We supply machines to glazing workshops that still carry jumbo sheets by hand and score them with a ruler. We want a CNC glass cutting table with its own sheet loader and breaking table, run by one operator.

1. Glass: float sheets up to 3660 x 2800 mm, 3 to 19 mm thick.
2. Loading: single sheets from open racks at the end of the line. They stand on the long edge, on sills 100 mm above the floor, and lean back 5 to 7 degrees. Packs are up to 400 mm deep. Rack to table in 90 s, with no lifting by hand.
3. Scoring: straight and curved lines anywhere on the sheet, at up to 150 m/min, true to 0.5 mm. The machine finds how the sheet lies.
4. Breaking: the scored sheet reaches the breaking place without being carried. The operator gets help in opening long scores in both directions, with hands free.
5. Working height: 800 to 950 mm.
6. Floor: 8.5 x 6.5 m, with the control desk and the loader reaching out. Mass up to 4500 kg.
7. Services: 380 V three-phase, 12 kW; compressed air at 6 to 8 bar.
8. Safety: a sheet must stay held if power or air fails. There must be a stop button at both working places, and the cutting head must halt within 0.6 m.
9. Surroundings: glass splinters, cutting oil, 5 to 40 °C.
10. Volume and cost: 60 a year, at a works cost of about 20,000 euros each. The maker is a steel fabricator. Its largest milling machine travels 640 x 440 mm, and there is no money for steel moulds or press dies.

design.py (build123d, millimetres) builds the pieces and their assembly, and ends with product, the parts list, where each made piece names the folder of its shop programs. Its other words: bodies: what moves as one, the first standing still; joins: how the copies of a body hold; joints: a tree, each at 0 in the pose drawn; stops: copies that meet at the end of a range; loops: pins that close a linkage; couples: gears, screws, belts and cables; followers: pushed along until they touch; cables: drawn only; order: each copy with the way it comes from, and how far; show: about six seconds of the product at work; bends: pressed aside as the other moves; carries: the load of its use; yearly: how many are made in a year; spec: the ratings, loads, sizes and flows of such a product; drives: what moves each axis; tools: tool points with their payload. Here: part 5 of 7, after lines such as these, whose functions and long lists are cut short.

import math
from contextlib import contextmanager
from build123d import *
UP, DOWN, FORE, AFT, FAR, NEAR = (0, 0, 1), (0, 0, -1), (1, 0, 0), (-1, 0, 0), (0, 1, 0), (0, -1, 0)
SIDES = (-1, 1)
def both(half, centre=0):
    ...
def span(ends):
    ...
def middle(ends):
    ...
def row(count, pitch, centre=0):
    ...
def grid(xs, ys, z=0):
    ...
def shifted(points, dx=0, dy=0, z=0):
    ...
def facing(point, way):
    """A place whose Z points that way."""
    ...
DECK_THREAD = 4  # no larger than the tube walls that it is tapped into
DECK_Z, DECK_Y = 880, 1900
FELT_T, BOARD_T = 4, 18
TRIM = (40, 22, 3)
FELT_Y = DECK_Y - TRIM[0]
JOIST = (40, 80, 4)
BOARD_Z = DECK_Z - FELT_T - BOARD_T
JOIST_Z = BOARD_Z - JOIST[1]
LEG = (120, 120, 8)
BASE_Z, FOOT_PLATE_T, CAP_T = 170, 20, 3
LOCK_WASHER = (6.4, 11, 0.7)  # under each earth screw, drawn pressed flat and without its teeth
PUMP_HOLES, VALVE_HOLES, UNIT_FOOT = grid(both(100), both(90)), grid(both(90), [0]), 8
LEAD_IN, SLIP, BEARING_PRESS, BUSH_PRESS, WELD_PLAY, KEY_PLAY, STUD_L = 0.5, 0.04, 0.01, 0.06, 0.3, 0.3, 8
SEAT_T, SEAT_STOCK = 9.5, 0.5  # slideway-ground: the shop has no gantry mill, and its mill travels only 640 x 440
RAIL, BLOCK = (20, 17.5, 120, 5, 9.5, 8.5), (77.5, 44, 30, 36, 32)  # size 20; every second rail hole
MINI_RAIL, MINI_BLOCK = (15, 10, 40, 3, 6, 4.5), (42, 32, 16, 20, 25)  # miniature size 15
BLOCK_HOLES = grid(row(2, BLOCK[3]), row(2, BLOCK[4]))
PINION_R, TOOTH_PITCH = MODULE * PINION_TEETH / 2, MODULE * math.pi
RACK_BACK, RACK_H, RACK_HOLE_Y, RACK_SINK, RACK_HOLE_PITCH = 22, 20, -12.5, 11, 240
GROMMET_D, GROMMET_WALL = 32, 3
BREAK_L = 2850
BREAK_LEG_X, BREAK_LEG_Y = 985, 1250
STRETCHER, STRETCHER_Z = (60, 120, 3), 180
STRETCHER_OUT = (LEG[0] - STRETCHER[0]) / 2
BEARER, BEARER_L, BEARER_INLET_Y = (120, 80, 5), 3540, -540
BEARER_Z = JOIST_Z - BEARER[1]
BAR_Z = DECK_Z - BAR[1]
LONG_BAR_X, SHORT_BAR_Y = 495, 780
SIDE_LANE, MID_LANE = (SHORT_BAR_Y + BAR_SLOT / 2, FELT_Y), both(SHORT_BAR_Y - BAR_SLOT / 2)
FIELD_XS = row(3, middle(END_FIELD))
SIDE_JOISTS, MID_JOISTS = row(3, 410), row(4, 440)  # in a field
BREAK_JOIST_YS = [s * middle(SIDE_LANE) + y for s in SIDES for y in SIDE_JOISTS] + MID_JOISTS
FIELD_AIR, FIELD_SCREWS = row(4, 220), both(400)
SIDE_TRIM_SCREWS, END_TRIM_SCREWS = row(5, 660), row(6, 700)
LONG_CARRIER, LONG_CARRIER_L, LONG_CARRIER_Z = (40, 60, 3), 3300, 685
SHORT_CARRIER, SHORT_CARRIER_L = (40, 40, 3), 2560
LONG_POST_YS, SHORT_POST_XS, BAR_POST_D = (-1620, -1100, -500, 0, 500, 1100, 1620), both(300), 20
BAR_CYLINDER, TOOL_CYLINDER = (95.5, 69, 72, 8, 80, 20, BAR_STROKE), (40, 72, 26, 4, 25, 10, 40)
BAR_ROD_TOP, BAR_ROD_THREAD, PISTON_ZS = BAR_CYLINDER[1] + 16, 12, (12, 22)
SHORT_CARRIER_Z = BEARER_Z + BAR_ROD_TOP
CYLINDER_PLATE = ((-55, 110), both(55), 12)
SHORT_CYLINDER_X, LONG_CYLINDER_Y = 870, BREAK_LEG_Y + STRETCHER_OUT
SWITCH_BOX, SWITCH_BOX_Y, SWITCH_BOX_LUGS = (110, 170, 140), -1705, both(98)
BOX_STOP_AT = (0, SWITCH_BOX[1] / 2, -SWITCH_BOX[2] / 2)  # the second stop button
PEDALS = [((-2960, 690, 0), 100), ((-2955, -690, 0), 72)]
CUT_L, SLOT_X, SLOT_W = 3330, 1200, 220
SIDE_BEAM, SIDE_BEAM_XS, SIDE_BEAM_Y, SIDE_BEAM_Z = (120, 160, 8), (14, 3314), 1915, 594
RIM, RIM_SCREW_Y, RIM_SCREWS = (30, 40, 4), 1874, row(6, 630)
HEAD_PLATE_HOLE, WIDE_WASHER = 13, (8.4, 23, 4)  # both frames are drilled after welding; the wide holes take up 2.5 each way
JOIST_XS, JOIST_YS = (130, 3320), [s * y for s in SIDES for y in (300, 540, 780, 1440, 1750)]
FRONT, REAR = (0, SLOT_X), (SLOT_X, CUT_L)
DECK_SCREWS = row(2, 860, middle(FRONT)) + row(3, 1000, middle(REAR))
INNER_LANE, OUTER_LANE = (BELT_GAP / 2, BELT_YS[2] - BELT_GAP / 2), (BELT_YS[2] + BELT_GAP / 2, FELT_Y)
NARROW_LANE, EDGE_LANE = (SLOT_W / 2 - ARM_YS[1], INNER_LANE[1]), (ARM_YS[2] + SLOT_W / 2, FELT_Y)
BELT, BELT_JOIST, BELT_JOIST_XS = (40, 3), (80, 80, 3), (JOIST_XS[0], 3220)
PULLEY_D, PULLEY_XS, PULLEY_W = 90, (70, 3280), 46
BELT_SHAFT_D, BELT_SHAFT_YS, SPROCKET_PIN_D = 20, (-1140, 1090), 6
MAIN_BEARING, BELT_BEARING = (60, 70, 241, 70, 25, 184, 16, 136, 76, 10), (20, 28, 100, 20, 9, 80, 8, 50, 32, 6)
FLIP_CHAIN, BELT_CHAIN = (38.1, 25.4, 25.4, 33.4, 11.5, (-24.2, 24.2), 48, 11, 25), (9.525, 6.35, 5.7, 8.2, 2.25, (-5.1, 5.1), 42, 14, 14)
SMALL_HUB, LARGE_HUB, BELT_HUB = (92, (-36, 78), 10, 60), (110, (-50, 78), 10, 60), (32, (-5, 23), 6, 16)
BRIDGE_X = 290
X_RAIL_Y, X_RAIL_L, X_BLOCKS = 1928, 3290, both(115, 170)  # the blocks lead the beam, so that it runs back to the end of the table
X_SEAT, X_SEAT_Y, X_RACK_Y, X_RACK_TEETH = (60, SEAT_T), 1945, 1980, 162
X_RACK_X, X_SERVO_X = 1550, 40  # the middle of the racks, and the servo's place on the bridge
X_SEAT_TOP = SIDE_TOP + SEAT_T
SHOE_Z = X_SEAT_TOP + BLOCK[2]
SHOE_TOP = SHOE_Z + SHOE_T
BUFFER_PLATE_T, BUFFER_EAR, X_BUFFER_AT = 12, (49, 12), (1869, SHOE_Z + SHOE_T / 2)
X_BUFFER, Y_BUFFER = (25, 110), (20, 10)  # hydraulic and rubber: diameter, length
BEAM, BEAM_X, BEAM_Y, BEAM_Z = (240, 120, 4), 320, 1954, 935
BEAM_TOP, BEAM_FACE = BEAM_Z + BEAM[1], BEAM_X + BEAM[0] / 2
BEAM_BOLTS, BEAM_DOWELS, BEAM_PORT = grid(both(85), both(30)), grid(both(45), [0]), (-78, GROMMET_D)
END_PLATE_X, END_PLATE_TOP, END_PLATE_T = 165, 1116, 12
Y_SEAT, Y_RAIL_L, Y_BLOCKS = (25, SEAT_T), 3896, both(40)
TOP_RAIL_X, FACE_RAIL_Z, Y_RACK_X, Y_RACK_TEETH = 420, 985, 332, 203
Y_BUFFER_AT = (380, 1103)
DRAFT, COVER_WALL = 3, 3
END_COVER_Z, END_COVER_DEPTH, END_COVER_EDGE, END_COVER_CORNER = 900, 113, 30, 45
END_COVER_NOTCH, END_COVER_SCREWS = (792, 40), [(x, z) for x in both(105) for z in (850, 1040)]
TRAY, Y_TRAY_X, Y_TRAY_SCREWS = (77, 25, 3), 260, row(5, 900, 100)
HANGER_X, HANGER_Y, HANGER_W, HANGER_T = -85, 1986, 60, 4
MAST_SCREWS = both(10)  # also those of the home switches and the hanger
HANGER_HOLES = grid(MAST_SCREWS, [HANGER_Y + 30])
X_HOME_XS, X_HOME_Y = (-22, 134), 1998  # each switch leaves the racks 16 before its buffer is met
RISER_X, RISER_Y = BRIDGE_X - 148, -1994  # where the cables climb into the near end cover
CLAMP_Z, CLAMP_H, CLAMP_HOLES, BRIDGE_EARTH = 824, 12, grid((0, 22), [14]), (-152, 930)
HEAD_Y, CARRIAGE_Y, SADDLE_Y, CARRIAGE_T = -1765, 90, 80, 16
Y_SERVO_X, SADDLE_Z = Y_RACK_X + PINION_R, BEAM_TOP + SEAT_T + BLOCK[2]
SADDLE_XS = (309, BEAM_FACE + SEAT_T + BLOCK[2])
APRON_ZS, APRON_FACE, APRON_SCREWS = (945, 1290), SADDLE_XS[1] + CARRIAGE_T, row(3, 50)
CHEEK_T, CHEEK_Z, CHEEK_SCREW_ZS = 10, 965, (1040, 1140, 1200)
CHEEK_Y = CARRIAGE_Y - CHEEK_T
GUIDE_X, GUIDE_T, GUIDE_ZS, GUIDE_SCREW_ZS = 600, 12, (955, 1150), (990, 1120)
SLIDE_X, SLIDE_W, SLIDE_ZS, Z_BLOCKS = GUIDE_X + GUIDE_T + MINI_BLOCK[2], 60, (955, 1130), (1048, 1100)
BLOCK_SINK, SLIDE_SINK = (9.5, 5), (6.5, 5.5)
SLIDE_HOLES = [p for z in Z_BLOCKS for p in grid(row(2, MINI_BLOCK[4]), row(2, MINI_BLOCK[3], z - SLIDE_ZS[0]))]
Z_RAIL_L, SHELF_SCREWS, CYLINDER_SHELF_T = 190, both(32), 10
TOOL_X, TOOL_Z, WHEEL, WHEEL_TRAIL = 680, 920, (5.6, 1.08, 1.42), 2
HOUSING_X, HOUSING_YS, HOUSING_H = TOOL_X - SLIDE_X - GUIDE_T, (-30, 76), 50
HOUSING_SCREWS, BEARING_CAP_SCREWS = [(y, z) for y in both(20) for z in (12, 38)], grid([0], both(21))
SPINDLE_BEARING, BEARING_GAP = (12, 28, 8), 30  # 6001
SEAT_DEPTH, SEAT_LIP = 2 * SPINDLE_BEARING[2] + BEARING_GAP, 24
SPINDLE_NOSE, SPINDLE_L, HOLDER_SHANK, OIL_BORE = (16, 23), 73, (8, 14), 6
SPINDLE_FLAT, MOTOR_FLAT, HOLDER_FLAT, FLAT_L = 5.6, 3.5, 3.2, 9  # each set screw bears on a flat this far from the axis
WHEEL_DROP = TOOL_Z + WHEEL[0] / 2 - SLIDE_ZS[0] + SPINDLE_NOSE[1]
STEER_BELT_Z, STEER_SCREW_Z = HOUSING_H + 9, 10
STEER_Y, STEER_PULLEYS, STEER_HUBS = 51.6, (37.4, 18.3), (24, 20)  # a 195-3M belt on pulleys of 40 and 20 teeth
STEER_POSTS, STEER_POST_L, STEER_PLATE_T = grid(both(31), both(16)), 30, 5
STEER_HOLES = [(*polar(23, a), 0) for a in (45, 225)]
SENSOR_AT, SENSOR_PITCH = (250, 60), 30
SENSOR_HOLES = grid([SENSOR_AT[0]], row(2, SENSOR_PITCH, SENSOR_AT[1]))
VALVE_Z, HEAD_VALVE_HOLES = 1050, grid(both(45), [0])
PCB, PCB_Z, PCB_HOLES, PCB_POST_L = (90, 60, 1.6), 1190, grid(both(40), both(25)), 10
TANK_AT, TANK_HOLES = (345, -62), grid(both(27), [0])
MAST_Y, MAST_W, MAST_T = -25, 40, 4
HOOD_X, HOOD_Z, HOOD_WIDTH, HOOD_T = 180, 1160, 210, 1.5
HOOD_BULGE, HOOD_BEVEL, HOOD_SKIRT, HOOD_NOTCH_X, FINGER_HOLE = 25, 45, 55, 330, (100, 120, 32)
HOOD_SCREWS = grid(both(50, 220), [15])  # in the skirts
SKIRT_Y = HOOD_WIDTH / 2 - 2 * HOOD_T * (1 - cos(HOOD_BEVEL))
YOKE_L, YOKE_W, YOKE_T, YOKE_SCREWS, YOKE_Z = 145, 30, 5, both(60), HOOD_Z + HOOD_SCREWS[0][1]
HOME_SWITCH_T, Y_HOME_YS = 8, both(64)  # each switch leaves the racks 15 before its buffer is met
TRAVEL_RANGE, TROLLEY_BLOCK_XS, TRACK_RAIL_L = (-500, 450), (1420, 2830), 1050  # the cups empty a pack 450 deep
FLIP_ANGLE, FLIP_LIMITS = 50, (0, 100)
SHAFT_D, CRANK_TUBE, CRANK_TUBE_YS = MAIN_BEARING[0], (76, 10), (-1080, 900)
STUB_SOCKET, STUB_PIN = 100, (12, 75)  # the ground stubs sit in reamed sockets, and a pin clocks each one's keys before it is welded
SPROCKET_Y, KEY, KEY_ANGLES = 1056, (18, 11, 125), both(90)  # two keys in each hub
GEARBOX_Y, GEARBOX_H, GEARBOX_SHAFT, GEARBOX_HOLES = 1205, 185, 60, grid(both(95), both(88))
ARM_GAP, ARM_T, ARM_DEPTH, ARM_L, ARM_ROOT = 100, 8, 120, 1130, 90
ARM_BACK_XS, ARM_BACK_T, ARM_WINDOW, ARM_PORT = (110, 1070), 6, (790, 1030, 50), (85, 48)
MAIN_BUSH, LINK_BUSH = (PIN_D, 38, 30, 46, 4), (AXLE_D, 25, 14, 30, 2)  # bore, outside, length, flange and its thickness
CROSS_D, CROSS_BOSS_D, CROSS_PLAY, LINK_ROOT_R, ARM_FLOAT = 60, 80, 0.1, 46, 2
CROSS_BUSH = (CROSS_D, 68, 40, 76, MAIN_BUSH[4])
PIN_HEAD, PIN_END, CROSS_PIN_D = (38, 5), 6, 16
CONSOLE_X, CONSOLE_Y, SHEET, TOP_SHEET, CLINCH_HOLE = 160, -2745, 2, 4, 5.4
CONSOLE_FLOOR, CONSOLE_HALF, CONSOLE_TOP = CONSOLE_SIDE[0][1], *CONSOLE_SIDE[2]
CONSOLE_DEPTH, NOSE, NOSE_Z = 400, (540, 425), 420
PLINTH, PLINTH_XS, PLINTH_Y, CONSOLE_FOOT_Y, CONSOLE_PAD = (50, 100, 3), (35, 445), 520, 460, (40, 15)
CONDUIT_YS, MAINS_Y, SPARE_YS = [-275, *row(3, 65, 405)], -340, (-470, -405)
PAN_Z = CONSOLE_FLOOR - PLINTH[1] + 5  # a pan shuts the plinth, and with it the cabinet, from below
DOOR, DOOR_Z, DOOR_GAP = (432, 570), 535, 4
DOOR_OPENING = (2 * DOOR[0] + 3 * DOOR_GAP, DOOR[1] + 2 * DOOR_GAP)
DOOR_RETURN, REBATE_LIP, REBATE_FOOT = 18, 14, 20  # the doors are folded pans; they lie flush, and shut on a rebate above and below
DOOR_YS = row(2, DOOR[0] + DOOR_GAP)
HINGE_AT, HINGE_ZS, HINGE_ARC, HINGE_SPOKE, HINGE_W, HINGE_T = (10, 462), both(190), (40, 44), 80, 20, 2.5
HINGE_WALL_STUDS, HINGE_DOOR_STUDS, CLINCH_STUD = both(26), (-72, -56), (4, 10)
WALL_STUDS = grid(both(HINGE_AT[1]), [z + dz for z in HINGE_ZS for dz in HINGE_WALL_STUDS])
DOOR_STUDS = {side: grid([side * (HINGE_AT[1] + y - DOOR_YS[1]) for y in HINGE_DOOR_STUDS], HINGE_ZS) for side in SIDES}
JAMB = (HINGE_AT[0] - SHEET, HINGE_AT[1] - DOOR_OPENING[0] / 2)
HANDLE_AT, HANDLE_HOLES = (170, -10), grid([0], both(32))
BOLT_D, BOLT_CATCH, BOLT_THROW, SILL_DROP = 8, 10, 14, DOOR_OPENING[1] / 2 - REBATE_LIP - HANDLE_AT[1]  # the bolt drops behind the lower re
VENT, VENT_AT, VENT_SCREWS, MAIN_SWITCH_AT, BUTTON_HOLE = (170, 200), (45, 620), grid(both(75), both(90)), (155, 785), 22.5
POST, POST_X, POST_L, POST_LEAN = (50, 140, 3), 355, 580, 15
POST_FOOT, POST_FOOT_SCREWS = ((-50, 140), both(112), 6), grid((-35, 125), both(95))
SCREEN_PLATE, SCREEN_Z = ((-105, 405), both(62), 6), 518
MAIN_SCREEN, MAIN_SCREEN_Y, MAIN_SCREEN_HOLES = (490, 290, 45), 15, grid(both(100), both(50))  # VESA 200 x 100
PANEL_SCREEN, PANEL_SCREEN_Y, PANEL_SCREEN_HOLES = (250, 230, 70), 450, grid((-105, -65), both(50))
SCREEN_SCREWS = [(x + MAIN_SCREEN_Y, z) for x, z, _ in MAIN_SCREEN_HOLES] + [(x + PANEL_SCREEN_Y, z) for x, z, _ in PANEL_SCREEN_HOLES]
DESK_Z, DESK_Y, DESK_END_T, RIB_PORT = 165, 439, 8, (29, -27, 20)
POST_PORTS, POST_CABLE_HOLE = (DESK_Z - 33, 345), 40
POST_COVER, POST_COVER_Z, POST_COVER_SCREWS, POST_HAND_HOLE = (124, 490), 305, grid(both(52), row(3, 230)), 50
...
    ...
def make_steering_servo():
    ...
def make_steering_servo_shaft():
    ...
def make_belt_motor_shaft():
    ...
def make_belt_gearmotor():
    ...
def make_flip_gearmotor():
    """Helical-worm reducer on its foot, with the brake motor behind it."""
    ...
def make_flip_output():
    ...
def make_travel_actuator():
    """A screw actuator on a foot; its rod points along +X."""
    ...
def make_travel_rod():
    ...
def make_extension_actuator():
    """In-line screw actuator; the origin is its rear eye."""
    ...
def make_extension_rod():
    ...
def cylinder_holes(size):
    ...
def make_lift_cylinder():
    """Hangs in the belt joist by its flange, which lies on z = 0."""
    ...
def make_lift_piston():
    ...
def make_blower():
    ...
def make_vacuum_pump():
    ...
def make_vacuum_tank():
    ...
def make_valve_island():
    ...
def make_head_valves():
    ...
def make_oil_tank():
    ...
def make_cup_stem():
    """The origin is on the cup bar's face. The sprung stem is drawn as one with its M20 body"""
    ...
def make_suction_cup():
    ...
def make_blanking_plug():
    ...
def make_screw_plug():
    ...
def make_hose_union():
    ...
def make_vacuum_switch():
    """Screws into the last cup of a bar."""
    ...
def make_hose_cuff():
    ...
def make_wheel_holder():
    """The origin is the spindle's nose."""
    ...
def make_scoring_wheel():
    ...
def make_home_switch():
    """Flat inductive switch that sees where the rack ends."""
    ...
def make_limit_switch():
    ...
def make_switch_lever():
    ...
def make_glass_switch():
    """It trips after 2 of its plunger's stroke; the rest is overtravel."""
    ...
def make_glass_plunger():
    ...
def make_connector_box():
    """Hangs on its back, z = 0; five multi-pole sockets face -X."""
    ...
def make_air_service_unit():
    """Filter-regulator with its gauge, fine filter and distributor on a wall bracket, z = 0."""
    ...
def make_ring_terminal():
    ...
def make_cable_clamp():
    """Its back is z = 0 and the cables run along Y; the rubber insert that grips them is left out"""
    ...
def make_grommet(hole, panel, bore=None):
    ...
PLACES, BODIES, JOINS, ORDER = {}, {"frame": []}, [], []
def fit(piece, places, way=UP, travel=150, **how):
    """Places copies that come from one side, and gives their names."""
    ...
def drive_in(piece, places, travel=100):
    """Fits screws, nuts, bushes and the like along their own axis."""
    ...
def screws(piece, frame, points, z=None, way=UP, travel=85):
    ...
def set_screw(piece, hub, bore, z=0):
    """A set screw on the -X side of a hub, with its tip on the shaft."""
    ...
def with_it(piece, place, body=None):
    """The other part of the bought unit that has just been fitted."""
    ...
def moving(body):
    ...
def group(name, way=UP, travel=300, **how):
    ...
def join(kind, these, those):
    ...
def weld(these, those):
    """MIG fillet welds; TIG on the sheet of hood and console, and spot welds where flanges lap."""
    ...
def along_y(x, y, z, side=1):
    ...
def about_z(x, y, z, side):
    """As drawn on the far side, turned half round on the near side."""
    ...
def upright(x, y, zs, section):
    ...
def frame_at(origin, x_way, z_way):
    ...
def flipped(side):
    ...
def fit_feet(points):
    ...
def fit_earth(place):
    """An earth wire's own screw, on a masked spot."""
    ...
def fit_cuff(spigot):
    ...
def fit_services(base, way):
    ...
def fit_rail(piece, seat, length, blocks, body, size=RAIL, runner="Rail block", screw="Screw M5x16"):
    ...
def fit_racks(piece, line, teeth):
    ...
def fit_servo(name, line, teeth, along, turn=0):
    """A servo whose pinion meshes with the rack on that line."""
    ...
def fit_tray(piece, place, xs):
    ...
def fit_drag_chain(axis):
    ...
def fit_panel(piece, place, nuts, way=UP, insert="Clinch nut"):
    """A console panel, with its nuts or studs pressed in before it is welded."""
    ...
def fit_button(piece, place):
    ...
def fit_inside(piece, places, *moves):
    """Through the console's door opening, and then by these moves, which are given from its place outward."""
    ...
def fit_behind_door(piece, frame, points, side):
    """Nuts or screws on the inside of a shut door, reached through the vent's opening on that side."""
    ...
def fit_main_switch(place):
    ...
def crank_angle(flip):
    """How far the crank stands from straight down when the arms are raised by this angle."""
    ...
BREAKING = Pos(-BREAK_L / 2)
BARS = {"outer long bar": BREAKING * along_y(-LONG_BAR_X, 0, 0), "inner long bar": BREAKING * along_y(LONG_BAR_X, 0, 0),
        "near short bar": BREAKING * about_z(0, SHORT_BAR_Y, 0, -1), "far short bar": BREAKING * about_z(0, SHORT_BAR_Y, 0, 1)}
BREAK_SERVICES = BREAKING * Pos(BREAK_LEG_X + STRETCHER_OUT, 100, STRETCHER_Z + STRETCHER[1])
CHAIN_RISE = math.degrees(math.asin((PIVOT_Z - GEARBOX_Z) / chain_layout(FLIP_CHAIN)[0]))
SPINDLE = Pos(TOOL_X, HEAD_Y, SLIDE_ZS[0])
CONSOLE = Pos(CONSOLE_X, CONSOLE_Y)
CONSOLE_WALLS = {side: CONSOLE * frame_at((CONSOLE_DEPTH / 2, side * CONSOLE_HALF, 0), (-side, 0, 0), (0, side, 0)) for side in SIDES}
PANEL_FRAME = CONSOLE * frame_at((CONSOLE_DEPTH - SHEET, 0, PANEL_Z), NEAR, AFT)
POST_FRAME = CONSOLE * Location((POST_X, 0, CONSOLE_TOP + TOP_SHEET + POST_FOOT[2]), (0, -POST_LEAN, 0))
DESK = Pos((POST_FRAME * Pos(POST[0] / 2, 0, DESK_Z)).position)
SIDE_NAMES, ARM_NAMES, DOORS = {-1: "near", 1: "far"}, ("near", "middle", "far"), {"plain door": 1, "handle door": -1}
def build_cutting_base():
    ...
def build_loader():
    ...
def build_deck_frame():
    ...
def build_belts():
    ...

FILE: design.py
def build_bridge():
    lines = {side: about_z(X_RACK_X, X_RACK_Y, X_SEAT_TOP, side) for side in SIDES}
    ends = {side: Pos(BRIDGE_X, side * (BEAM_Y + END_PLATE_T)) for side in SIDES}
    for side in SIDES:
        fit_rail("X rail", Pos(middle(SIDE_BEAM_XS), side * X_RAIL_Y, X_SEAT_TOP), X_RAIL_L, [BRIDGE_X + x - middle(SIDE_BEAM_XS) for x in X_BLOCKS], "bridge")
        fit_racks("X rack", lines[side], X_RACK_TEETH)
        for end, x in zip(SIDES, SIDE_BEAM_XS):
            drive_in("X buffer", facing((x, side * X_BUFFER_AT[0], X_BUFFER_AT[1]), (-end, 0, 0)), 30)
        with moving("bridge"):
            with group(f"{SIDE_NAMES[side]} bridge end", (0, side, 0)):
                shoe = fit("Bridge shoe" if side > 0 else "Near bridge shoe", Pos(BRIDGE_X + X_SERVO_X, side * (X_RACK_Y + PINION_R), SHOE_Z))
                weld(fit("End plate", facing((BRIDGE_X, side * (BEAM_Y + END_PLATE_T / 2) + END_PLATE_T / 2, SHOE_TOP), NEAR)), shoe)
                for x in X_HOME_XS if side > 0 else ():
                    switch = frame_at((BRIDGE_X + x, X_HOME_Y, SHOE_Z), AFT, DOWN)
                    drive_in("Home switch", switch)
                    screws("Screw M4x16", switch, grid(MAST_SCREWS, [0], HOME_SWITCH_T))
            for x in X_BLOCKS:
                screws("Screw M5x20", Pos(BRIDGE_X + x, side * X_RAIL_Y, SHOE_TOP), BLOCK_HOLES)
    with moving("bridge"):
        hanger = about_z(BRIDGE_X + HANGER_X, HANGER_Y, SHOE_Z, -1)
        fit("Chain hanger", hanger, NEAR, 350)
        screws("Screw M4x16", hanger, shifted(HANGER_HOLES, 0, -HANGER_Y, -HANGER_T), way=DOWN)
        fit_drag_chain("X")
        with group("bridge beam"):
            beam = fit("Bridge beam", along_y(BEAM_X, 0, BEAM_Z))
            for side in SIDES:
                weld(drive_in("Beam flange", facing((BEAM_X, side * (BEAM_Y - END_PLATE_T), BEAM_Z + BEAM[1] / 2), (0, side, 0))), beam)
            seats = [along_y(TOP_RAIL_X, 0, BEAM_TOP), facing((BEAM_FACE, 0, FACE_RAIL_Z), FORE)]
            for seat in seats:
                weld(drive_in("Y rail seat", seat), beam)
            weld(fit("Y rack seat", along_y(Y_RACK_X + RACK_HOLE_Y, 0, BEAM_TOP)), beam)
            for seat in seats:
                fit_rail("Y rail", seat * Pos(0, 0, SEAT_T), Y_RAIL_L, [HEAD_Y + y for y in Y_BLOCKS], "carriage")
            fit_racks("Y rack", along_y(Y_RACK_X, 0, BEAM_TOP + SEAT_T, -1), Y_RACK_TEETH)
            fit_tray("Y chain tray", along_y(Y_TRAY_X, 0, BEAM_TOP), Y_TRAY_SCREWS)
        for side in SIDES:
            face = facing((BEAM_X, side * (BEAM_Y + END_PLATE_T), BEAM_Z + BEAM[1] / 2), (0, side, 0))
            flange = [f"Beam flange-{(side + 3) // 2}"]
            join("press", screws("Dowel", face, BEAM_DOWELS, -2 * END_PLATE_T), flange)  # m6 in H7, with retaining compound
            screws("Screw M10x25", face, BEAM_BOLTS)
            join("snap", screws("Beam grommet", face, [(BEAM_PORT[0], 0, 0)]), flange)
            if side < 0:
                clamp = ends[side] * facing((RISER_X - BRIDGE_X, 0, CLAMP_Z), NEAR)
                drive_in("Cable clamp", clamp)
                screws("Screw M4x16", clamp, CLAMP_HOLES, UNIT_FOOT)
                fit_earth(ends[side] * frame_at((BRIDGE_EARTH[0], 0, BRIDGE_EARTH[1]), DOWN, NEAR))
            drive_in("Y buffer", facing((Y_BUFFER_AT[0], side * BEAM_Y, Y_BUFFER_AT[1]), (0, -side, 0)), 20)
            fit_servo(SIDE_NAMES[side], lines[side], X_RACK_TEETH, side * (BRIDGE_X + X_SERVO_X - X_RACK_X), 90 - 90 * side)
            screws("Cover standoff", ends[side], [(x, 0, z) for x, z in END_COVER_SCREWS], way=(0, side, 0))
            fit("End cover", ends[side] * frame_at((0, 0, END_COVER_Z), (-side, 0, 0), (0, side, 0)), (0, side, 0), 125)
            screws("Button screw M5x10", ends[side], [(x, side * END_COVER_DEPTH, z) for x, z in END_COVER_SCREWS], way=(0, side, 0))
    for side in SIDES:
        fit("Deck trim", about_z(CUT_L / 2, FELT_Y + TRIM[0] / 2, BOARD_Z, side), FORE, CUT_L)
        screws("Deck screw", Pos(CUT_L / 2), grid(RIM_SCREWS, [side * RIM_SCREW_Y], DECK_Z))


def build_spindle():
    fit("Spindle housing", SPINDLE)
    # Each bearing is pressed on by its inner ring. The outer rings then slide into the housing, and lie between its lip and the cap.
    with group("spindle cartridge", DOWN, 150):
        with moving("spindle"):
            spindle = fit("Spindle", SPINDLE)
        for z in (0, SEAT_DEPTH - SPINDLE_BEARING[2]):
            fit("Bearing outer ring", SPINDLE * Pos(0, 0, z))
            join("press", spindle, with_it("Bearing inner ring", SPINDLE * Pos(0, 0, z), "spindle"))
            if not z:
                with moving("spindle"):
                    fit("Inner spacer", SPINDLE * Pos(0, 0, SPINDLE_BEARING[2]))
                fit("Bearing spacer", SPINDLE * Pos(0, 0, SPINDLE_BEARING[2]))
    fit("Bearing cap", SPINDLE * Pos(0, 0, -CAP_T), DOWN)
    screws("Screw M4x10", SPINDLE, BEARING_CAP_SCREWS, -CAP_T, DOWN)
    nose, belt = SPINDLE * Pos(0, 0, -SPINDLE_NOSE[1]), SPINDLE * Pos(0, 0, STEER_BELT_Z)
    with moving("spindle"):
        fit("Spindle pulley", belt * Rot(0, 0, 180))
        set_screw("Set screw M4x6", belt * Rot(0, 0, 180), 2 * SPINDLE_FLAT, STEER_SCREW_Z)
        fit("Wheel holder", nose, DOWN, 30)
        with_it("Scoring wheel", nose * facing((-WHEEL_TRAIL, 0, WHEEL_DROP), FAR), "wheel")
        set_screw("Set screw M4x6", nose * Rot(0, 0, 180), 2 * HOLDER_FLAT, HOLDER_SHANK[1] / 2)
    deck = SPINDLE * Pos(0, STEER_Y, HOUSING_H)
    flange = deck * Pos(0, 0, STEER_POST_L + STEER_PLATE_T)
    screws("Motor standoff", deck, STEER_POSTS)
    with group("steering servo", UP, 120):
        fit("Steering plate", deck * Pos(0, 0, STEER_POST_L))
        fit("Steering servo", flange)
        with_it("Steering servo shaft", flange, "steering shaft")
        screws("Screw M4x10", flange, STEER_HOLES, 5)
        with moving("steering shaft"):
            fit("Motor pulley", belt * Pos(0, STEER_Y), DOWN)
            set_screw("Set screw M4x6", belt * Pos(0, STEER_Y), 2 * MOTOR_FLAT, STEER_SCREW_Z)
    screws("Screw M5x12", flange, STEER_POSTS)
    fit("Steering belt", belt * Rot(0, 0, 90), in_place="wound")  # an endless belt, laid over the pulleys before the plate is slid out to tension it


def build_head():
    saddle, apron = Pos(Y_SERVO_X, HEAD_Y, SADDLE_Z), facing((SADDLE_XS[1], HEAD_Y, 0), FORE)
    front = apron * Pos(0, 0, CARRIAGE_T)
    cheeks = {side: facing((APRON_FACE, HEAD_Y + side * (CHEEK_Y + CHEEK_T / 2) + CHEEK_T / 2, CHEEK_Z), NEAR) for side in SIDES}
    with moving("carriage"):
        with group("saddle"):
            fit("Carriage saddle", saddle)
            mast = along_y(SADDLE_XS[0], HEAD_Y + MAST_Y, SADDLE_Z + CARRIAGE_T / 2)
            fit("Chain mast", mast * Pos(0, MAST_T), AFT)
            screws("Screw M4x10", mast, grid(MAST_SCREWS, [MAST_T]), way=FAR)
            for y in Y_HOME_YS:
                switch = frame_at((SADDLE_XS[0], HEAD_Y + y, SADDLE_Z + CARRIAGE_T / 2), NEAR, AFT)
                drive_in("Home switch", switch)
                screws("Screw M4x16", switch, grid(MAST_SCREWS, [0], HOME_SWITCH_T))
        for y in Y_BLOCKS:
            screws("Screw M5x16", along_y(TOP_RAIL_X, HEAD_Y + y, SADDLE_Z + CARRIAGE_T - BLOCK_SINK[1]), BLOCK_HOLES)
        fit_servo("carriage", along_y(Y_RACK_X, 0, BEAM_TOP + SEAT_T, -1), Y_RACK_TEETH, -HEAD_Y, -90)
        tank = Pos(TANK_AT[0], HEAD_Y + TANK_AT[1], SADDLE_Z + CARRIAGE_T)
        fit("Oil tank", tank, UP, 300)
        screws("Screw M5x16", tank, TANK_HOLES, UNIT_FOOT)
        with group("apron", FORE):
            fit("Carriage apron", apron * Pos(0, APRON_ZS[0]))
            drive_in("Head valves", front * Pos(0, VALVE_Z))
            screws("Screw M5x16", front * Pos(0, VALVE_Z), HEAD_VALVE_HOLES, UNIT_FOOT)
            screws("Board standoff", front * Pos(0, PCB_Z), PCB_HOLES)
            drive_in("Head board", front * Pos(0, PCB_Z, PCB_POST_L))
            screws("Screw M3x8", front * Pos(0, PCB_Z, PCB_POST_L), PCB_HOLES, PCB[2])
            fit("Head cheek", list(cheeks.values()), FORE)
            screws("Screw M5x25", apron, grid(both(CHEEK_Y + CHEEK_T / 2), CHEEK_SCREW_ZS), way=DOWN)
            yoke = frame_at((SADDLE_XS[1], HEAD_Y, YOKE_Z), UP, AFT)
            drive_in("Cover yoke", yoke)
            screws("Screw M5x16", yoke, grid([0], YOKE_SCREWS, YOKE_T))
        for y in Y_BLOCKS:
            screws("Screw M5x16", front * Pos(y, FACE_RAIL_Z, -BLOCK_SINK[1]), BLOCK_HOLES)
        screws("Screw M6x30", front, grid(APRON_SCREWS, [SADDLE_Z + CARRIAGE_T / 2]))
        with group("tool unit", FORE):
            fit("Guide plate", facing((GUIDE_X, HEAD_Y, middle(GUIDE_ZS)), FORE))
            fit_rail("Z rail", frame_at((GUIDE_X + GUIDE_T, HEAD_Y, middle(GUIDE_ZS)), UP, FORE), Z_RAIL_L, inside(Z_BLOCKS, GUIDE_ZS),
                     "tool slide", MINI_RAIL, "Z block", "Screw M3x10")
            slide = facing((SLIDE_X, HEAD_Y, SLIDE_ZS[0]), FORE)
            with moving("tool slide"):
                with group("spindle unit", FORE):
                    build_spindle()
                    fit("Tool slide", slide, AFT)
                    screws("Screw M6x25", slide, HOUSING_SCREWS, 0, DOWN)
                screws("Screw M3x10", slide, SLIDE_HOLES, GUIDE_T - SLIDE_SINK[1])
            shelf = Pos(SLIDE_X + GUIDE_T / 2, HEAD_Y, GUIDE_ZS[1])
            fit("Cylinder shelf", shelf)
            screws("Screw M5x20", Pos(GUIDE_X + GUIDE_T / 2, HEAD_Y, GUIDE_ZS[1]), grid([0], SHELF_SCREWS, CYLINDER_SHELF_T))
            cylinder = shelf * facing((0, 0, CYLINDER_SHELF_T + TOOL_CYLINDER[1]), DOWN)
            fit("Tool cylinder", cylinder)
            with_it("Tool piston", cylinder, "tool slide")
            screws("Screw M4x80", shelf * Pos(0, 0, CYLINDER_SHELF_T), cylinder_holes(TOOL_CYLINDER))
        for side in SIDES:
            screws("Screw M5x20", Pos(GUIDE_X + GUIDE_T / 2, HEAD_Y), [(0, side * CARRIAGE_Y, z) for z in GUIDE_SCREW_ZS], way=(0, side, 0))
        fit("Edge sensor", cheeks[-1] * Pos(*SENSOR_AT, -20), FORE)
        screws("Screw M4x16", cheeks[-1], SENSOR_HOLES, CHEEK_T)
        fit_drag_chain("Y")
        hood = Pos(HOOD_X, HEAD_Y, HOOD_Z)
        with group("hood"):
            wrap = fit("Hood wrap", hood * Rot(0, 0, -90))
            for side in SIDES:  # the seams and the bevels' mitres are welded and dressed
                weld(fit(f"Hood {SIDE_NAMES[side]} side", hood * facing((0, side * (HOOD_WIDTH / 2 + HOOD_BULGE), 0), (0, -side, 0)), (0, side, 0)), wrap)
        for side in SIDES:
            screws("Button screw M5x10", hood, [(x, side * (SKIRT_Y + HOOD_T), z) for x, z, _ in HOOD_SCREWS], way=(0, side, 0))


def build_cutting_deck():
    layout = [("Outer felt", OUTER_LANE, "Short outer board", "Long outer board", EDGE_LANE, side) for side in SIDES]
    layout += [("Inner felt", INNER_LANE, "Short inner board", "Long inner board", INNER_LANE, 1),
               ("Narrow felt", INNER_LANE, "Short inner board", "Long narrow board", NARROW_LANE, -1)]
    for felt, front_lane, front_board, rear_board, rear_lane, side in layout:
        boards = []
        for piece, xs, ys in ((front_board, FRONT, front_lane), (rear_board, REAR, rear_lane)):
            place = about_z(middle(xs), middle(ys), BOARD_Z, side)
            boards += fit(piece, place, UP, 1000)
            screws("Deck screw", place, grid(inside(DECK_SCREWS, xs), inside(JOIST_YS, ys), BOARD_T))
        join("glue", fit(felt, Pos(0, side * front_lane[0], DECK_Z - FELT_T * (side > 0)) * flipped(side), UP, 1000), boards)


def build_breaking_frame():
    ends = fit("End stretcher", [BREAKING * along_y(x, 0, STRETCHER_Z) for x in both(BREAK_LEG_X + STRETCHER_OUT)])
    weld(fit("Service plate", BREAK_SERVICES), ends[1:])
    legs = {}
    for side in SIDES:
        legs[side] = []
        for x, stretcher in zip(both(BREAK_LEG_X), ends):
            leg = weld(fit("Breaking leg", BREAKING * upright(x, side * BREAK_LEG_Y, (BASE_Z, BEARER_Z), LEG), (0, side, 0)), [stretcher])
            weld(fit("Foot plate", BREAKING * Pos(x, side * BREAK_LEG_Y, BASE_Z - FOOT_PLATE_T), DOWN), leg)
            legs[side] += leg
        shelf_z = LONG_CARRIER_Z - BAR_ROD_TOP - CYLINDER_PLATE[2]
        pair = weld(fit("Side stretcher", [BREAKING * Pos(0, side * LONG_CYLINDER_Y, z) for z in (STRETCHER_Z, shelf_z - STRETCHER[1])], (0, side, 0)), legs[side])
        weld(fit("Cylinder plate", [BREAKING * Pos(x, side * LONG_CYLINDER_Y, shelf_z) for x in both(LONG_BAR_X)]), pair[1:])
    bearers = []
    for k, (piece, end) in enumerate(zip(("Bearer", "Inlet bearer"), SIDES)):
        bearer = weld(fit(piece, BREAKING * along_y(end * BREAK_LEG_X, 0, BEARER_Z)), [legs[side][k] for side in SIDES])
        for side in SIDES:
            weld(drive_in("Bearer cap", BREAKING * facing((end * BREAK_LEG_X, side * BEARER_L / 2, BEARER_Z + BEARER[1] / 2), (0, side, 0))), bearer)
        weld(fit("Cylinder plate", [BREAKING * about_z(end * SHORT_CYLINDER_X, y, BEARER_Z - CYLINDER_PLATE[2], end) for y in both(SHORT_BAR_Y)], DOWN), bearer)
        bearers += bearer
    weld(fit("Air spigot", BREAKING * frame_at((BREAK_LEG_X, BEARER_INLET_Y, BEARER_Z), DOWN, FAR), DOWN), bearers[1:])
    joists = weld(fit("Breaking joist", [BREAKING * Pos(0, y, JOIST_Z) for y in BREAK_JOIST_YS]), bearers)
    rims = [weld(fit("End rim", BREAKING * along_y(end * (BREAK_L - JOIST[0]) / 2, 0, JOIST_Z, end), (end, 0, 0)), joists)[0] for end in SIDES]
    for side in SIDES:
        weld(fit("Side rim", BREAKING * about_z(0, JOIST[0] / 2 - DECK_Y, JOIST_Z, side), (0, -side, 0)), rims)
    fit_feet(grid(both(BREAK_LEG_X, -BREAK_L / 2), both(BREAK_LEG_Y)))
    fit_services(BREAK_SERVICES, AFT)
    fit_cuff(2)
    box = Pos(JOIST[0] / 2 - BREAK_L, SWITCH_BOX_Y, JOIST_Z)
    fit("Switch box", box, DOWN)
    screws("Screw M4x8", box, grid([0], SWITCH_BOX_LUGS, -3), way=DOWN)
    drive_in("Stop collar", box * facing(BOX_STOP_AT, FAR))
    drive_in("Stop button", box * facing(BOX_STOP_AT, FAR) * Pos(0, 0, SHEET))


def bar_posts(long):
    return LONG_POST_YS if long else [c + x for c in FIELD_XS for x in SHORT_POST_XS]


def build_bar_lift(name, line, long):
    """line runs along the bar, on the floor."""
    section, z = (LONG_CARRIER, LONG_CARRIER_Z) if long else (SHORT_CARRIER, SHORT_CARRIER_Z)
    rods = both(LONG_CYLINDER_Y if long else SHORT_CYLINDER_X)

    def fit_cylinders():
        for x in rods:
            place = line * Pos(x, 0, z - BAR_ROD_TOP)
            fit("Bar cylinder", place, FORE if long else UP)
            with_it("Bar piston", place, name)
            screws("Screw M8x80", place, cylinder_holes(BAR_CYLINDER))

    if not long:
        fit_cylinders()
    way_in = {"path": [[0, 0, JOIST_Z - BAR_Z - 1], [0, -2 * DECK_Y, 0]]} if long else {}
    with moving(name), group(name, **way_in):
        beam = fit("Long carrier" if long else "Short carrier", line * Pos(0, 0, z))
        weld(fit("Long post" if long else "Short post", [line * frame_at((x, 0, z + section[1]), UP, FAR) for x in bar_posts(long)]), beam)
    if long:
        fit_cylinders()
    with moving(name):
        screws("Screw M12x20", line, grid(rods, [0], z + section[2]))


def build_breaking_deck():
    for name, line in BARS.items():
        build_bar_lift(name, line, "long" in name)
    for name, line in BARS.items():
        with moving(name):
            for piece, x in [("Long bar", 0)] if "long" in name else zip(("End bar", "Middle bar", "End bar"), FIELD_XS):
                fit(piece, line * Pos(x, 0, BAR_Z))
            screws("Deck screw", line, grid(bar_posts("long" in name), [0], DECK_Z))
    for x, y, z in grid(FIELD_XS, row(3, middle(SIDE_LANE)), BOARD_Z):
        kind = "Corner" if x and y else "End" if x else "Side" if y else "Centre"
        board = fit(f"{kind} board", BREAKING * Pos(x, y, z))
        screws("Deck screw", BREAKING * Pos(x, y, z), grid(FIELD_SCREWS, SIDE_JOISTS if y else MID_JOISTS, BOARD_T))
        join("glue", fit(f"{kind} felt", BREAKING * Pos(x, y, z + BOARD_T)), board)
    for side in SIDES:
        for piece, place, xs in (("Side trim", Pos(0, side * (FELT_Y + TRIM[0] / 2), BOARD_Z), SIDE_TRIM_SCREWS),
                                 ("End trim", along_y(side * (BREAK_L - TRIM[0]) / 2, 0, BOARD_Z), END_TRIM_SCREWS)):
            fit(piece, BREAKING * place)
            screws("Deck screw", BREAKING * place, grid(xs, [0], TRIM[1]))

def build_console_shell():
    low = CONSOLE_FLOOR - PLINTH[1]
    sides = fit("Plinth side", [CONSOLE * about_z(middle(PLINTH_XS), -PLINTH_Y, low, side) for side in SIDES])
    for piece, end, x in zip(("Plinth back", "Plinth front"), SIDES, PLINTH_XS):
        rail = weld(fit(piece, CONSOLE * along_y(x, 0, low, end), (end, 0, 0)), sides)
        weld(fit("Console pad", [CONSOLE * Pos(x, y, low - CONSOLE_PAD[1]) for y in both(CONSOLE_FOOT_Y)], DOWN, 40), rail)
    weld(fit("Plinth pan", CONSOLE * along_y(0, 0, PAN_Z, -1), DOWN), sides + ["Plinth back-1"])
    floor = weld(fit_panel("Console floor", CONSOLE * Pos(0, 0, CONSOLE_FLOOR), [facing(p, DOWN) for p in FLOOR_NUTS]), sides)
    back = fit_panel("Console back", CONSOLE * facing((0, 0, DOOR_Z), FORE), [facing(p, UP) for p in WALL_STUDS], insert="Clinch stud")
    for side in SIDES:
        weld(fit("Door rebate", CONSOLE * frame_at((0, 0, DOOR_Z + side * DOOR_OPENING[1] / 2), (0, side, 0), FORE), FORE), back)
    studs = [facing(p, UP) for p in shifted(PANEL_STUDS, 0, PANEL_Z - DOOR_Z)]
    walls = weld(back + fit_panel("Console front", CONSOLE * frame_at((CONSOLE_DEPTH, 0, DOOR_Z), NEAR, AFT), studs, insert="Panel stud"), floor)
    vent_nuts = [facing((x - VENT_AT[0], -SHEET, z), NEAR) for x, z, _ in VENT_SCREWS]
    for side in SIDES:
        place = CONSOLE * about_z(CONSOLE_DEPTH / 2, CONSOLE_HALF, VENT_AT[1], side)
        weld(fit_panel(f"Console {SIDE_NAMES[side]} side", place, vent_nuts, (0, side, 0)), walls)
    top = weld(fit("Console top", CONSOLE * Pos(0, 0, CONSOLE_TOP)), walls)
    nose = weld(fit("Console nose", CONSOLE * frame_at((CONSOLE_DEPTH, 0, (NOSE_Z + CONSOLE_TOP) / 2), UP, FORE), FORE), top)
    weld(fit("Console chin", CONSOLE * Pos(0, 0, NOSE_Z - SHEET), FORE), nose + walls[1:])
    screws("Nut M12", CONSOLE, grid(PLINTH_XS, both(CONSOLE_FOOT_Y), low - CONSOLE_PAD[1]), way=DOWN, travel=30)
    fit("Console foot", [CONSOLE * Pos(p) for p in grid(PLINTH_XS, both(CONSOLE_FOOT_Y))], DOWN, 60)
    for x, way in zip(both(PLINTH[0] / 2, PLINTH_XS[0]), (AFT, FORE)):
        for piece, ys in (("Conduit gland", CONDUIT_YS), ("Mains gland", [MAINS_Y]), ("Blind grommet", SPARE_YS))[:3 if way == AFT else 2]:
            join("snap", screws(piece, CONSOLE, grid([x], ys, low + PLINTH[1] / 2), way=way), ["Plinth back-1"])
    fit_main_switch(CONSOLE_WALLS[-1] * Pos(*MAIN_SWITCH_AT))


def build_doors():
    for name, side in DOORS.items():
        round_the_jamb = (60, 0, 0), (0, -200 * side, 0)
        for z in HINGE_ZS:
            pivot = CONSOLE * Pos(HINGE_AT[0], side * HINGE_AT[1], DOOR_Z + z) * flipped(side)
            fit_inside("Hinge bracket", pivot, *round_the_jamb)
            with_it("Hinge arm", pivot, name)
            fit_inside("Nut M4", [pivot * facing((HINGE_T - JAMB[0], 0, stud), FORE) for stud in HINGE_WALL_STUDS], *round_the_jamb)
    for name, side in DOORS.items():
        place = CONSOLE * facing((SHEET, side * DOOR_YS[1], DOOR_Z), AFT)
        lock = place * Pos(*HANDLE_AT)
        with moving(name):
            if side < 0:
                fit_inside("Door lock", lock, (0, 0, BOLT_THROW))
                with_it("Door bolt", lock, "door bolt")
            with group(name, AFT):
                door = fit(name.capitalize(), CONSOLE * facing((0, side * DOOR_YS[1], DOOR_Z), FORE))
                join("press", screws("Clinch stud", place, DOOR_STUDS[side], SHEET, DOWN, 20), door)
                if side > 0:
                    weld(fit("Door strip", CONSOLE * facing((DOOR_RETURN, 0, DOOR_Z), FORE), FORE), door)
            fit_behind_door("Nut M4", place, shifted(DOOR_STUDS[side], z=-HINGE_T), side)
            if side < 0:
                drive_in("Door handle", lock * Pos(0, 0, SHEET))
                fit_behind_door("Screw M4x10", lock, shifted(HANDLE_HOLES, z=-SHEET), side)


def build_panel():
    with group("mounting plate", path=[[-160, 0, 0], [0, 0, DOOR_Z - PANEL_Z], [-2 * CONSOLE_DEPTH, 0, 0]]):
        drive_in("Mounting plate", PANEL_FRAME)
        for name, (size, points) in PANEL_UNITS.items():
            places = [PANEL_FRAME * Pos(x, y, PANEL_RISE) for x, y, _ in points]
            drive_in(name, places, 200)
            drive_in("Screw M4x16", [place * Pos(p) for place in places for p in shifted(unit_screws(size), z=UNIT_FOOT)], 200)
    for x, y, _ in PANEL_STUDS:
        for piece, z in (("Washer M6", PANEL[2]), ("Nut M6", PANEL[2] + 1.6)):
            fit_inside(piece, PANEL_FRAME * Pos(x, y, z), (-160, 0, 0), (0, 0, DOOR_Z - PANEL_Z))


def build_console():
    with group("console", NEAR, 600):
        build_console_shell()
        foot = CONSOLE * Pos(POST_X, 0, CONSOLE_TOP + TOP_SHEET)
        mount = POST_FRAME * facing((POST[0] / 2, 0, SCREEN_Z), FORE)
        with group("screen post"):
            base = fit("Post foot", foot)
            post = weld(fit("Screen post", POST_FRAME * frame_at((0, -POST[1] / 2, 0), UP, FAR)), base)
            weld(drive_in("Post cap", POST_FRAME * Pos(0, 0, POST_L)) + drive_in("Screen plate", mount), post)
            trough = weld(fit("Desk trough", DESK * Rot(0, 0, -90), FORE), post)
            for side in SIDES:
                weld(fit("Desk end", DESK * facing((0, side * (DESK_Y + DESK_END_T / 2) + DESK_END_T / 2, 0), NEAR), (0, side, 0)), trough)
                weld(fit("Desk rib", DESK * facing((0, side * (POST[1] - DESK_END_T) / 2 + DESK_END_T / 2, 0), NEAR)), trough)
            join("snap", screws("Grommet", POST_FRAME, [(POST[0] / 2, 0, z) for z in POST_PORTS], way=FORE, travel=20), post)
            cover = POST_FRAME * facing((-POST[0] / 2, 0, POST_COVER_Z), AFT)
            drive_in("Post cover", cover)
            screws("Button screw M3x6", cover, POST_COVER_SCREWS, SHEET)
        screws("Screw M6x16", foot, POST_FOOT_SCREWS, POST_FOOT[2], travel=30)
        screws("Nut M6", foot, POST_FOOT_SCREWS, -TOP_SHEET, DOWN)
        with group("desk lid", UP, 100):
            fit("Desk lid", DESK)
            for piece, points in (("Green button", [GREEN_BUTTON]), ("Blue button", BLUE_BUTTONS), ("Stop button", [DESK_STOP])):
                for point in shifted(points, z=SHEET):
                    fit_button(piece, DESK * Pos(point))
        screws("Button screw M4x10", DESK, grid(DESK_SCREWS, both(DESK_Y + DESK_END_T / 2), SHEET))
        join("rests", fit("Keyboard", DESK * Pos(*KEYBOARD_AT, SHEET)), ["Desk lid-1"])
        for piece, y in (("Main screen", MAIN_SCREEN_Y), ("Panel screen", PANEL_SCREEN_Y)):
            drive_in(piece, mount * Pos(y, 0, SCREEN_PLATE[2]))
        screws("Button screw M4x12", mount, SCREEN_SCREWS, 0, DOWN)
        rail = CONSOLE * Pos(TERMINALS_X, TERMINALS_Y, CONSOLE_FLOOR + SHEET)
        fit_inside("Terminal rail", rail, (0, 0, 150), (0, -TERMINALS_Y, 0))
        fit_inside("Screw M4x16", [rail * Pos(p) for p in shifted(TERMINAL_SCREWS, z=UNIT_FOOT)], (0, 0, 150), (0, -TERMINALS_Y, 0))
        breaker, earth = (CONSOLE * Pos(*point, CONSOLE_FLOOR + SHEET) for point in (BREAKER_AT, CONSOLE_EARTH))
        fit_inside("Main breaker", breaker, (0, 0, 150), (0, 50, 0))
        fit_inside("Screw M4x16", [breaker * Pos(p) for p in shifted(BREAKER_SCREWS, z=UNIT_FOOT)], (0, 0, 150))
        fit_earth(earth * Rot(0, 0, -90))
        fit_inside("Nut M6", earth * facing((0, 0, -SHEET), DOWN), (0, 0, -30), (-90, 0, 0), (0, 0, 200))
        build_panel()
        build_doors()
        for piece, wall in zip(("Vent", "Filter fan"), CONSOLE_WALLS.values()):
            drive_in(piece, wall * Pos(*VENT_AT))
            screws("Button screw M4x12", wall * Pos(*VENT_AT), VENT_SCREWS, UNIT_FOOT)


build_cutting_base()
build_loader()
build_deck_frame()
build_belts()
build_cutting_deck()
build_bridge()
build_head()
with group("breaking table", AFT, 600):
    build_breaking_frame()
    build_breaking_deck()
fit("Pedal", [Location(point, (0, 0, heading)) for point, heading in PEDALS])
build_console()


def copies(name, piece):
    return [place * piece for place in PLACES[name]]


if __name__ == "__main__":
    assembly = Compound(children=[
        *copies("Service beam", make_service_beam()),  # Service beam
        *copies("Floor beam", make_floor_beam()),  # Floor beam
        *copies("Foot plate", make_foot_plate()),  # Foot plate
        *copies("Track beam", make_track_beam()),  # Track beam
        *copies("Track seat", make_track_seat()),  # Track seat
        *copies("Cutting leg", make_cutting_leg()),  # Cutting leg
        *copies("Leg head", make_leg_head()),  # Leg head
        *copies("Tray arm", make_tray_arm()),  # Tray arm
        *copies("Deck post", make_deck_post()),  # Deck post
        *copies("Post head", make_post_head()),  # Post head
        *copies("Service plate", make_service_plate()),  # Service plate
        *copies("Vacuum plate", make_vacuum_plate()),  # Vacuum plate
        *copies("Nut M20", make_nut(20, 30, 18)),  # Nut M20
        *copies("Levelling foot", make_levelling_foot(20, 120, 200)),  # Levelling foot
        *copies("Blower", make_blower()),  # Blower
        *copies("Valve island", make_valve_island()),  # Valve island
        *copies("Hose cuff", make_hose_cuff()),  # Hose cuff
        *copies("Ring terminal", make_ring_terminal()),  # Ring terminal
        *copies("Earth lock washer", make_washer(*LOCK_WASHER)),  # Earth lock washer
        *copies("Vacuum pump", make_vacuum_pump()),  # Vacuum pump
        *copies("Vacuum tank", make_vacuum_tank()),  # Vacuum tank
        *copies("Connector box", make_connector_box()),  # Connector box
        *copies("Air service unit", make_air_service_unit()),  # Air service unit
        *copies("Track rail", make_rail(RAIL, TRACK_RAIL_L)),  # Track rail
        *copies("Rail block", make_rail_block(BLOCK, RAIL)),  # Rail block
        *copies("Travel actuator", make_travel_actuator()),  # Travel actuator
        *copies("Travel rod", make_travel_rod()),  # Travel rod
        *copies("X chain tray", make_x_chain_tray()),  # X chain tray
        *copies("Loader chain tray", make_loader_chain_tray()),  # Loader chain tray
        *copies("Trolley tie", make_trolley_tie()),  # Trolley tie
        *copies("Trolley side", make_trolley_side()),  # Trolley side
        *copies("Bearing pad", make_bearing_pad()),  # Bearing pad
        *copies("Thrust stop", make_thrust_stop()),  # Thrust stop
        *copies("Block pad", make_block_pad()),  # Block pad
        *copies("Switch shelf", make_switch_shelf()),  # Switch shelf
        *copies("Stringer", make_stringer()),  # Stringer
        *copies("Gearbox bed", make_gearbox_bed()),  # Gearbox bed
        *copies("Travel lug", make_travel_lug()),  # Travel lug
        *copies("Flip gearmotor", make_flip_gearmotor()),  # Flip gearmotor
        *copies("Flip output", make_flip_output()),  # Flip output
        *copies("Small sprocket", make_sprocket(FLIP_CHAIN, 0, GEARBOX_SHAFT, SMALL_HUB, [0], -90 - CHAIN_RISE)),  # Small sprocket
        *copies("Washer M20", make_washer(21, 37, 3)),  # Washer M20
        *copies("Gearbox chock", make_gearbox_chock()),  # Gearbox chock
        *copies("Limit switch", make_limit_switch()),  # Limit switch
        *copies("Switch lever", make_switch_lever()),  # Switch lever
        *copies("Crank tube", make_crank_tube()),  # Crank tube
        *copies("Drive stub", make_drive_stub()),  # Drive stub
        *copies("Cam stub", make_cam_stub()),  # Cam stub
        *copies("Stub pin", make_pin(STUB_PIN[0] + SLIP, STUB_PIN[1])),  # Stub pin
        *copies("Main bearing ring", make_pillow_ring(MAIN_BEARING)),  # Main bearing ring
        *copies("Main pillow block", make_pillow_block(MAIN_BEARING)),  # Main pillow block
        *copies("Key", make_key()),  # Key
        *copies("Large sprocket", make_sprocket(FLIP_CHAIN, 1, SHAFT_D, LARGE_HUB, KEY_ANGLES, -90 - CHAIN_RISE - crank_angle(FLIP_ANGLE))),  # Large sprocket
        *copies("Crank hub", make_crank_hub()),  # Crank hub
        *copies("Crank cheek", make_crank_cheek()),  # Crank cheek
        *copies("Limit cam", make_limit_cam()),  # Limit cam
        *copies("Flip chain", make_roller_chain(FLIP_CHAIN)),  # Flip chain
        *copies("Chain guard", make_chain_guard()),  # Chain guard
        *copies("Torque tube", make_torque_tube()),  # Torque tube
        *copies("Arm back", make_arm_back()),  # Arm back
        *copies("Middle cheek", make_middle_cheek()),  # Middle cheek
        *copies("Arm boss", make_arm_boss()),  # Arm boss
        *copies("Link axle", make_link_axle()),  # Link axle
        *copies("Arm axle", make_arm_axle()),  # Arm axle
        *copies("Outer cheek", make_outer_cheek()),  # Outer cheek
        *copies("Trunnion plate", make_trunnion_plate()),  # Trunnion plate
        *copies("Trunnion", make_trunnion()),  # Trunnion
        *copies("Main bush", make_bush(*MAIN_BUSH)),  # Main bush
        *copies("Thrust bush", make_bush(*CROSS_BUSH, CROSS_PLAY)),  # Thrust bush
        *copies("Plain bush", make_plain_bush()),  # Plain bush
        *copies("Arm grommet", make_grommet(ARM_PORT[1], ARM_T)),  # Arm grommet
        *copies("Upper link", make_upper_link()),  # Upper link
        *copies("Link bush", make_bush(*LINK_BUSH)),  # Link bush
        *copies("Circlip 20", make_circlip(20)),  # Circlip 20
        *copies("Cup bar", make_cup_bar()),  # Cup bar
        *copies("Cup stem", make_cup_stem()),  # Cup stem
        *copies("Suction cup", make_suction_cup()),  # Suction cup
        *copies("Blanking plug", make_blanking_plug()),  # Blanking plug
        *copies("Screw plug", make_screw_plug()),  # Screw plug
        *copies("Hose union", make_hose_union()),  # Hose union
        *copies("Vacuum switch", make_vacuum_switch()),  # Vacuum switch
        *copies("Glass switch", make_glass_switch()),  # Glass switch
        *copies("Glass plunger", make_glass_plunger()),  # Glass plunger
        *copies("Lower link", make_lower_link()),  # Lower link
        *copies("Link hub", make_link_hub()),  # Link hub
        *copies("Drive link", make_drive_link()),  # Drive link
        *copies("Cross shaft", make_cross_shaft()),  # Cross shaft
        *copies("Cross pin", make_pin(CROSS_PIN_D + SLIP, CROSS_BOSS_D)),  # Cross pin
        *copies("Extension actuator", make_extension_actuator()),  # Extension actuator
        *copies("Extension rod", make_extension_rod()),  # Extension rod
        *copies("Fork pin", make_fork_pin()),  # Fork pin
        *copies("Circlip 30", make_circlip(30)),  # Circlip 30
        *copies("Tail pin", make_tail_pin()),  # Tail pin
        *copies("Pull rod", make_pull_rod()),  # Pull rod
        *copies("Rod boss", make_rod_boss()),  # Rod boss
        *copies("Manifold beam", make_manifold_beam()),  # Manifold beam
        *copies("Air spigot", make_air_spigot()),  # Air spigot
        *copies("End beam", make_end_beam()),  # End beam
        *copies("Bearing shelf", make_bearing_shelf()),  # Bearing shelf
        *copies("Belt motor plate", make_belt_motor_plate()),  # Belt motor plate
        *copies("Near header", make_near_header()),  # Near header
        *copies("Far header", make_far_header()),  # Far header
        *copies("Outrigger", make_outrigger()),  # Outrigger
        *copies("Rim bracket", make_rim_bracket()),  # Rim bracket
        *copies("Side beam", make_side_beam()),  # Side beam
        *copies("X seat", make_x_seat()),  # X seat
        *copies("Near X seat", make_near_x_seat()),  # Near X seat
        *copies("Buffer plate", make_buffer_plate()),  # Buffer plate
        *copies("Deck rim", make_deck_rim()),  # Deck rim
        *copies("Cutting joist", make_cutting_joist()),  # Cutting joist
        *copies("Joist cap", make_joist_cap()),  # Joist cap
        *copies("Belt joist", make_belt_joist()),  # Belt joist
        *copies("Idler fork", make_idler_fork()),  # Idler fork
        *copies("Wide washer", make_washer(*WIDE_WASHER)),  # Wide washer
        *copies("Side guard", make_side_guard()),  # Side guard
        *copies("Belt gearmotor", make_belt_gearmotor()),  # Belt gearmotor
        *copies("Belt motor shaft", make_belt_motor_shaft()),  # Belt motor shaft
        *copies("Motor sprocket", make_sprocket(BELT_CHAIN, 0, BELT_SHAFT_D, BELT_HUB, [0], -90)),  # Motor sprocket
        *copies("Belt shaft", make_belt_shaft()),  # Belt shaft
        *copies("Belt bearing ring", make_pillow_ring(BELT_BEARING)),  # Belt bearing ring
        *copies("Belt pillow block", make_pillow_block(BELT_BEARING)),  # Belt pillow block
        *copies("Belt pulley", make_belt_pulley()),  # Belt pulley
        *copies("Shaft sprocket", make_sprocket(BELT_CHAIN, 1, BELT_SHAFT_D, BELT_HUB, [], 180)),  # Shaft sprocket
        *copies("Sprocket pin", make_pin(SPROCKET_PIN_D + SLIP, BELT_HUB[0])),  # Sprocket pin
        *copies("Idler axle", make_idler_axle()),  # Idler axle
        *copies("Idler roller", make_idler_roller()),  # Idler roller
        *copies("Lift cylinder", make_lift_cylinder()),  # Lift cylinder
        *copies("Lift piston", make_lift_piston()),  # Lift piston
        *copies("Belt bed", make_belt_bed()),  # Belt bed
        *copies("Transfer belt", make_belt((PULLEY_D, PULLEY_D), span(PULLEY_XS), *BELT)),  # Transfer belt
        *copies("Belt chain", make_roller_chain(BELT_CHAIN)),  # Belt chain
        *copies("Short outer board", make_short_outer_board()),  # Short outer board
        *copies("Deck screw", make_countersunk_screw(DECK_THREAD, 30)),  # Deck screw
        *copies("Long outer board", make_long_outer_board()),  # Long outer board
        *copies("Outer felt", make_outer_felt()),  # Outer felt
        *copies("Short inner board", make_short_inner_board()),  # Short inner board
        *copies("Long inner board", make_long_inner_board()),  # Long inner board
        *copies("Inner felt", make_inner_felt()),  # Inner felt
        *copies("Long narrow board", make_long_narrow_board()),  # Long narrow board
        *copies("Narrow felt", make_narrow_felt()),  # Narrow felt
        *copies("X rail", make_rail(RAIL, X_RAIL_L)),  # X rail
        *copies("X rack", make_rack(X_RACK_TEETH)),  # X rack
        *copies("X buffer", make_shock_absorber()),  # X buffer
        *copies("Bridge shoe", make_bridge_shoe()),  # Bridge shoe
        *copies("Near bridge shoe", make_near_bridge_shoe()),  # Near bridge shoe
        *copies("End plate", make_end_plate()),  # End plate
        *copies("Home switch", make_home_switch()),  # Home switch
        *copies("Chain hanger", make_chain_hanger()),  # Chain hanger
        *copies("Drag chain anchor", make_drag_chain_anchor()),  # Drag chain anchor
        *copies("Drag chain driver", make_drag_chain_driver()),  # Drag chain driver
        *copies("Drag chain link", make_drag_chain_link()),  # Drag chain link
        *copies("Bridge beam", make_bridge_beam()),  # Bridge beam
        *copies("Beam flange", make_beam_flange()),  # Beam flange
        *copies("Y rail seat", make_y_rail_seat()),  # Y rail seat
        *copies("Y rack seat", make_y_rack_seat()),  # Y rack seat
        *copies("Y rail", make_rail(RAIL, Y_RAIL_L)),  # Y rail
        *copies("Y rack", make_rack(Y_RACK_TEETH)),  # Y rack
        *copies("Y chain tray", make_y_chain_tray()),  # Y chain tray
        *copies("Dowel", make_pin(8 + BEARING_PRESS, 24)),  # Dowel
        *copies("Beam grommet", make_grommet(GROMMET_D, 2 * END_PLATE_T)),  # Beam grommet
        *copies("Cable clamp", make_cable_clamp()),  # Cable clamp
        *copies("Y buffer", make_buffer(*Y_BUFFER)),  # Y buffer
        *copies("Axis servo", make_axis_servo()),  # Axis servo
        *copies("Axis servo shaft", make_axis_servo_shaft()),  # Axis servo shaft
        *copies("Pinion", make_pinion()),  # Pinion
        *copies("Washer M4", make_washer(4.3, 9, 0.8)),  # Washer M4
        *copies("Washer M5", make_washer(5.3, 10, 1)),  # Washer M5
        *copies("Washer M6", make_washer(6.4, 12, 1.6)),  # Washer M6
        *copies("Cover standoff", make_standoff(5, END_COVER_DEPTH - COVER_WALL)),  # Cover standoff
        *copies("End cover", make_end_cover()),  # End cover
        *copies("Deck trim", make_deck_trim()),  # Deck trim
        *copies("Carriage saddle", make_carriage_saddle()),  # Carriage saddle
        *copies("Chain mast", make_chain_mast()),  # Chain mast
        *copies("Oil tank", make_oil_tank()),  # Oil tank
        *copies("Carriage apron", make_carriage_apron()),  # Carriage apron
        *copies("Head valves", make_head_valves()),  # Head valves
        *copies("Board standoff", make_standoff(3, PCB_POST_L)),  # Board standoff
        *copies("Head board", make_head_board()),  # Head board
        *copies("Head cheek", make_head_cheek()),  # Head cheek
        *copies("Guide plate", make_guide_plate()),  # Guide plate
        *copies("Z rail", make_rail(MINI_RAIL, Z_RAIL_L)),  # Z rail
        *copies("Z block", make_rail_block(MINI_BLOCK, MINI_RAIL)),  # Z block
        *copies("Spindle housing", make_spindle_housing()),  # Spindle housing
        *copies("Bearing outer ring", make_bearing_outer_ring()),  # Bearing outer ring
        *copies("Bearing inner ring", make_bearing_inner_ring()),  # Bearing inner ring
        *copies("Bearing spacer", make_bearing_spacer()),  # Bearing spacer
        *copies("Inner spacer", make_inner_spacer()),  # Inner spacer
        *copies("Bearing cap", make_bearing_cap()),  # Bearing cap
        *copies("Spindle", make_spindle()),  # Spindle
        *copies("Spindle pulley", make_timing_pulley(STEER_PULLEYS[0], STEER_HUBS[0], SPINDLE_BEARING[0], STEER_BELT_Z - 6 - SEAT_DEPTH)),  # Spindle pulley
        *copies("Wheel holder", make_wheel_holder()),  # Wheel holder
        *copies("Scoring wheel", make_scoring_wheel()),  # Scoring wheel
        *copies("Motor standoff", make_standoff(5, STEER_POST_L)),  # Motor standoff
        *copies("Steering plate", make_steering_plate()),  # Steering plate
        *copies("Steering servo", make_steering_servo()),  # Steering servo
        *copies("Steering servo shaft", make_steering_servo_shaft()),  # Steering servo shaft
        *copies("Motor pulley", make_timing_pulley(STEER_PULLEYS[1], STEER_HUBS[1], 8)),  # Motor pulley
        *copies("Steering belt", make_belt(STEER_PULLEYS, STEER_Y, 9, 1.3)),  # Steering belt
